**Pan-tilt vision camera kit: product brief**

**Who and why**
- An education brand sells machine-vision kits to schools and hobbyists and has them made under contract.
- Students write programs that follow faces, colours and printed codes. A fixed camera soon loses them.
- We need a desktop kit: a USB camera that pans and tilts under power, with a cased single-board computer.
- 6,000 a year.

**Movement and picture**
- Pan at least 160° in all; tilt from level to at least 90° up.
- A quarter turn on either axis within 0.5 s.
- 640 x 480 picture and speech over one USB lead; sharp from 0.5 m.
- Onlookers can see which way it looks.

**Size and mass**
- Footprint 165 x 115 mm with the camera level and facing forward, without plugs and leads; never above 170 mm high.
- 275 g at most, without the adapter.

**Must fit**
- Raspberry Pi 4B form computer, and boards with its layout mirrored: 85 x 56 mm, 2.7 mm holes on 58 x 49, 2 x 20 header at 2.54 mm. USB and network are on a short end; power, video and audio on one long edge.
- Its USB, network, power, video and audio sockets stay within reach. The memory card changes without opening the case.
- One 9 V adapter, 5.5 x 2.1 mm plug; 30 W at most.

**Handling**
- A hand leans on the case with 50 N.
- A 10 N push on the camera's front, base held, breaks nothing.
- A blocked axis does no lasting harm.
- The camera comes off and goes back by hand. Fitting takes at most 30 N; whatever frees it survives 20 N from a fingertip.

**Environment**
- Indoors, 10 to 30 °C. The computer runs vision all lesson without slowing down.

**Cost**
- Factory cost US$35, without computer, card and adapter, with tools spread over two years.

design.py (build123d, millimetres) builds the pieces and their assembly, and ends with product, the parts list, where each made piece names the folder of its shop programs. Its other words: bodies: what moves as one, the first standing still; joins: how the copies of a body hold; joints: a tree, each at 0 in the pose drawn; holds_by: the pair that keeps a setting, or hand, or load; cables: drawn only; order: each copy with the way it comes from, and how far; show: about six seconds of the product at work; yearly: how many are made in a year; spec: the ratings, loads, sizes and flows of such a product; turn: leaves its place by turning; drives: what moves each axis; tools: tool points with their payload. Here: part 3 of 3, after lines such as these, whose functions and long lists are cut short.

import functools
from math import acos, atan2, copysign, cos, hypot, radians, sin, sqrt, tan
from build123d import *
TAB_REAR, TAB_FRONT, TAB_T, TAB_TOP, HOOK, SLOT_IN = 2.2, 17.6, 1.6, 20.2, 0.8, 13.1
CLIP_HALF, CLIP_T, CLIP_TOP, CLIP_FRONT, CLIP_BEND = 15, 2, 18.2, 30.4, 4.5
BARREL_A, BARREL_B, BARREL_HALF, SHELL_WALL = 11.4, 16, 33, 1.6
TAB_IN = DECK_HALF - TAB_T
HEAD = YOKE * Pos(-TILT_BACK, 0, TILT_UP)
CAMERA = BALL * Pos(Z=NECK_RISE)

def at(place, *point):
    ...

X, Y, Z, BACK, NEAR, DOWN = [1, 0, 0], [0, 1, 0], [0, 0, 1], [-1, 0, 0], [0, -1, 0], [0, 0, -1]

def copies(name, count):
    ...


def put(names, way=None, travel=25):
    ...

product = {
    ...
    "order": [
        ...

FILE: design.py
        {"group": "tilt unit", "steps": [put("Platform-1"), put(copies("Clip pad", 2), Z), put(["Servo case-2", "Servo output-2"], NEAR, 40), put(copies("Servo screw", 2), NEAR)]},
        {"group": "bracket", "steps": [put("Horn yoke-1"), put("Single horn-1", NEAR), put("Horn screw-1", Y), put("@tilt unit", Y, 45), put("Centre screw-2", NEAR)]},
        put("@bracket", NEAR, 45), put("Peg yoke-1", Y, 30), put(copies("Yoke screw", 2), Y),
        {"group": "lens", "steps": [put(["Lens-1", "Lens glass-1"]), put("Lock ring-1", BACK)]},
        {"group": "module", "steps": [put("Camera board-1"), put("Microphone-1", X), put("Lens holder-1", X), put(copies("Holder screw", 2), BACK), put("@lens", X)]},
        {"group": "front", "steps": [put("Front shell-1"), put("Bezel-1", X), put("@module", BACK, 30), put(copies("Board screw", 2), BACK)]},
        # The lead comes finished: its small plug goes through the rear shell's hole, its grommet snaps in behind it, and it is plugged before the shells close
        {"group": "rear", "steps": [put("Rear shell-1"), put("Grommet-1", BACK)]},
        {"group": "webcam", "steps": [
            put("Clip back-1"), put("Neck-1", DOWN, 35), put("Friction ring-1", DOWN), put("Ball cap-1", DOWN), put(copies("Cap screw", 2), DOWN),
            put("Clip jaw-1", DOWN), put("Hinge screw-1", NEAR), put("Hinge screw-2", Y),
            put("@front", X), {"put": ["Camera plug-1"], "path": [[0, 5, 0], [-20, 0, 0]]}, put("@rear", BACK), put(copies("Shell screw", 2), BACK), put("End disc-1", NEAR), put("End disc-2", Y)]},
        put("@webcam", Z, 30),
        put("Servo plug-1", Z), put("Servo plug-2", Z), put("USB plug-1", NEAR),
    ],
    "show": [
        {"move": {"pan": -60}, "seconds": 1},
        {"move": {"pan": 60, "tilt": 20}, "seconds": 1.5},
        {"move": {"pan": 15, "tilt": 70}, "seconds": 1.2},
        {"move": {"pan": -42, "tilt": 8}, "seconds": 1.3},
        {"move": {"pan": 0, "tilt": 0}, "seconds": 1},
    ],
    "spec": {
        "size": [148, 104, 148], "grams": 228, "volts": 9, "watts": 30,
        # Both servos at stall; a hand that leans on the lid, snaps the clip in, pushes the camera, or a tab to free the clip
        "loads": [
            {"joint": "pan", "newton_metres": 0.16},
            {"joint": "tilt", "newton_metres": 0.16},
            {"on": "Case-1", "newtons": 50, "way": DOWN, "at": [0, -30, 42]},
            {"on": "Clip back-1", "newtons": 30, "way": DOWN, "at": at(HEAD, 5, 0, CLIP_TOP)},
            {"on": "Front shell-1", "newtons": 10, "way": BACK, "at": at(CAMERA, BARREL_A, 20, 0)},
            {"on": "Platform-1", "newtons": 20, "way": NEAR, "at": at(HEAD, (TAB_REAR + TAB_FRONT) / 2, -TAB_IN, TAB_TOP - 1)},
        ],
    },
}
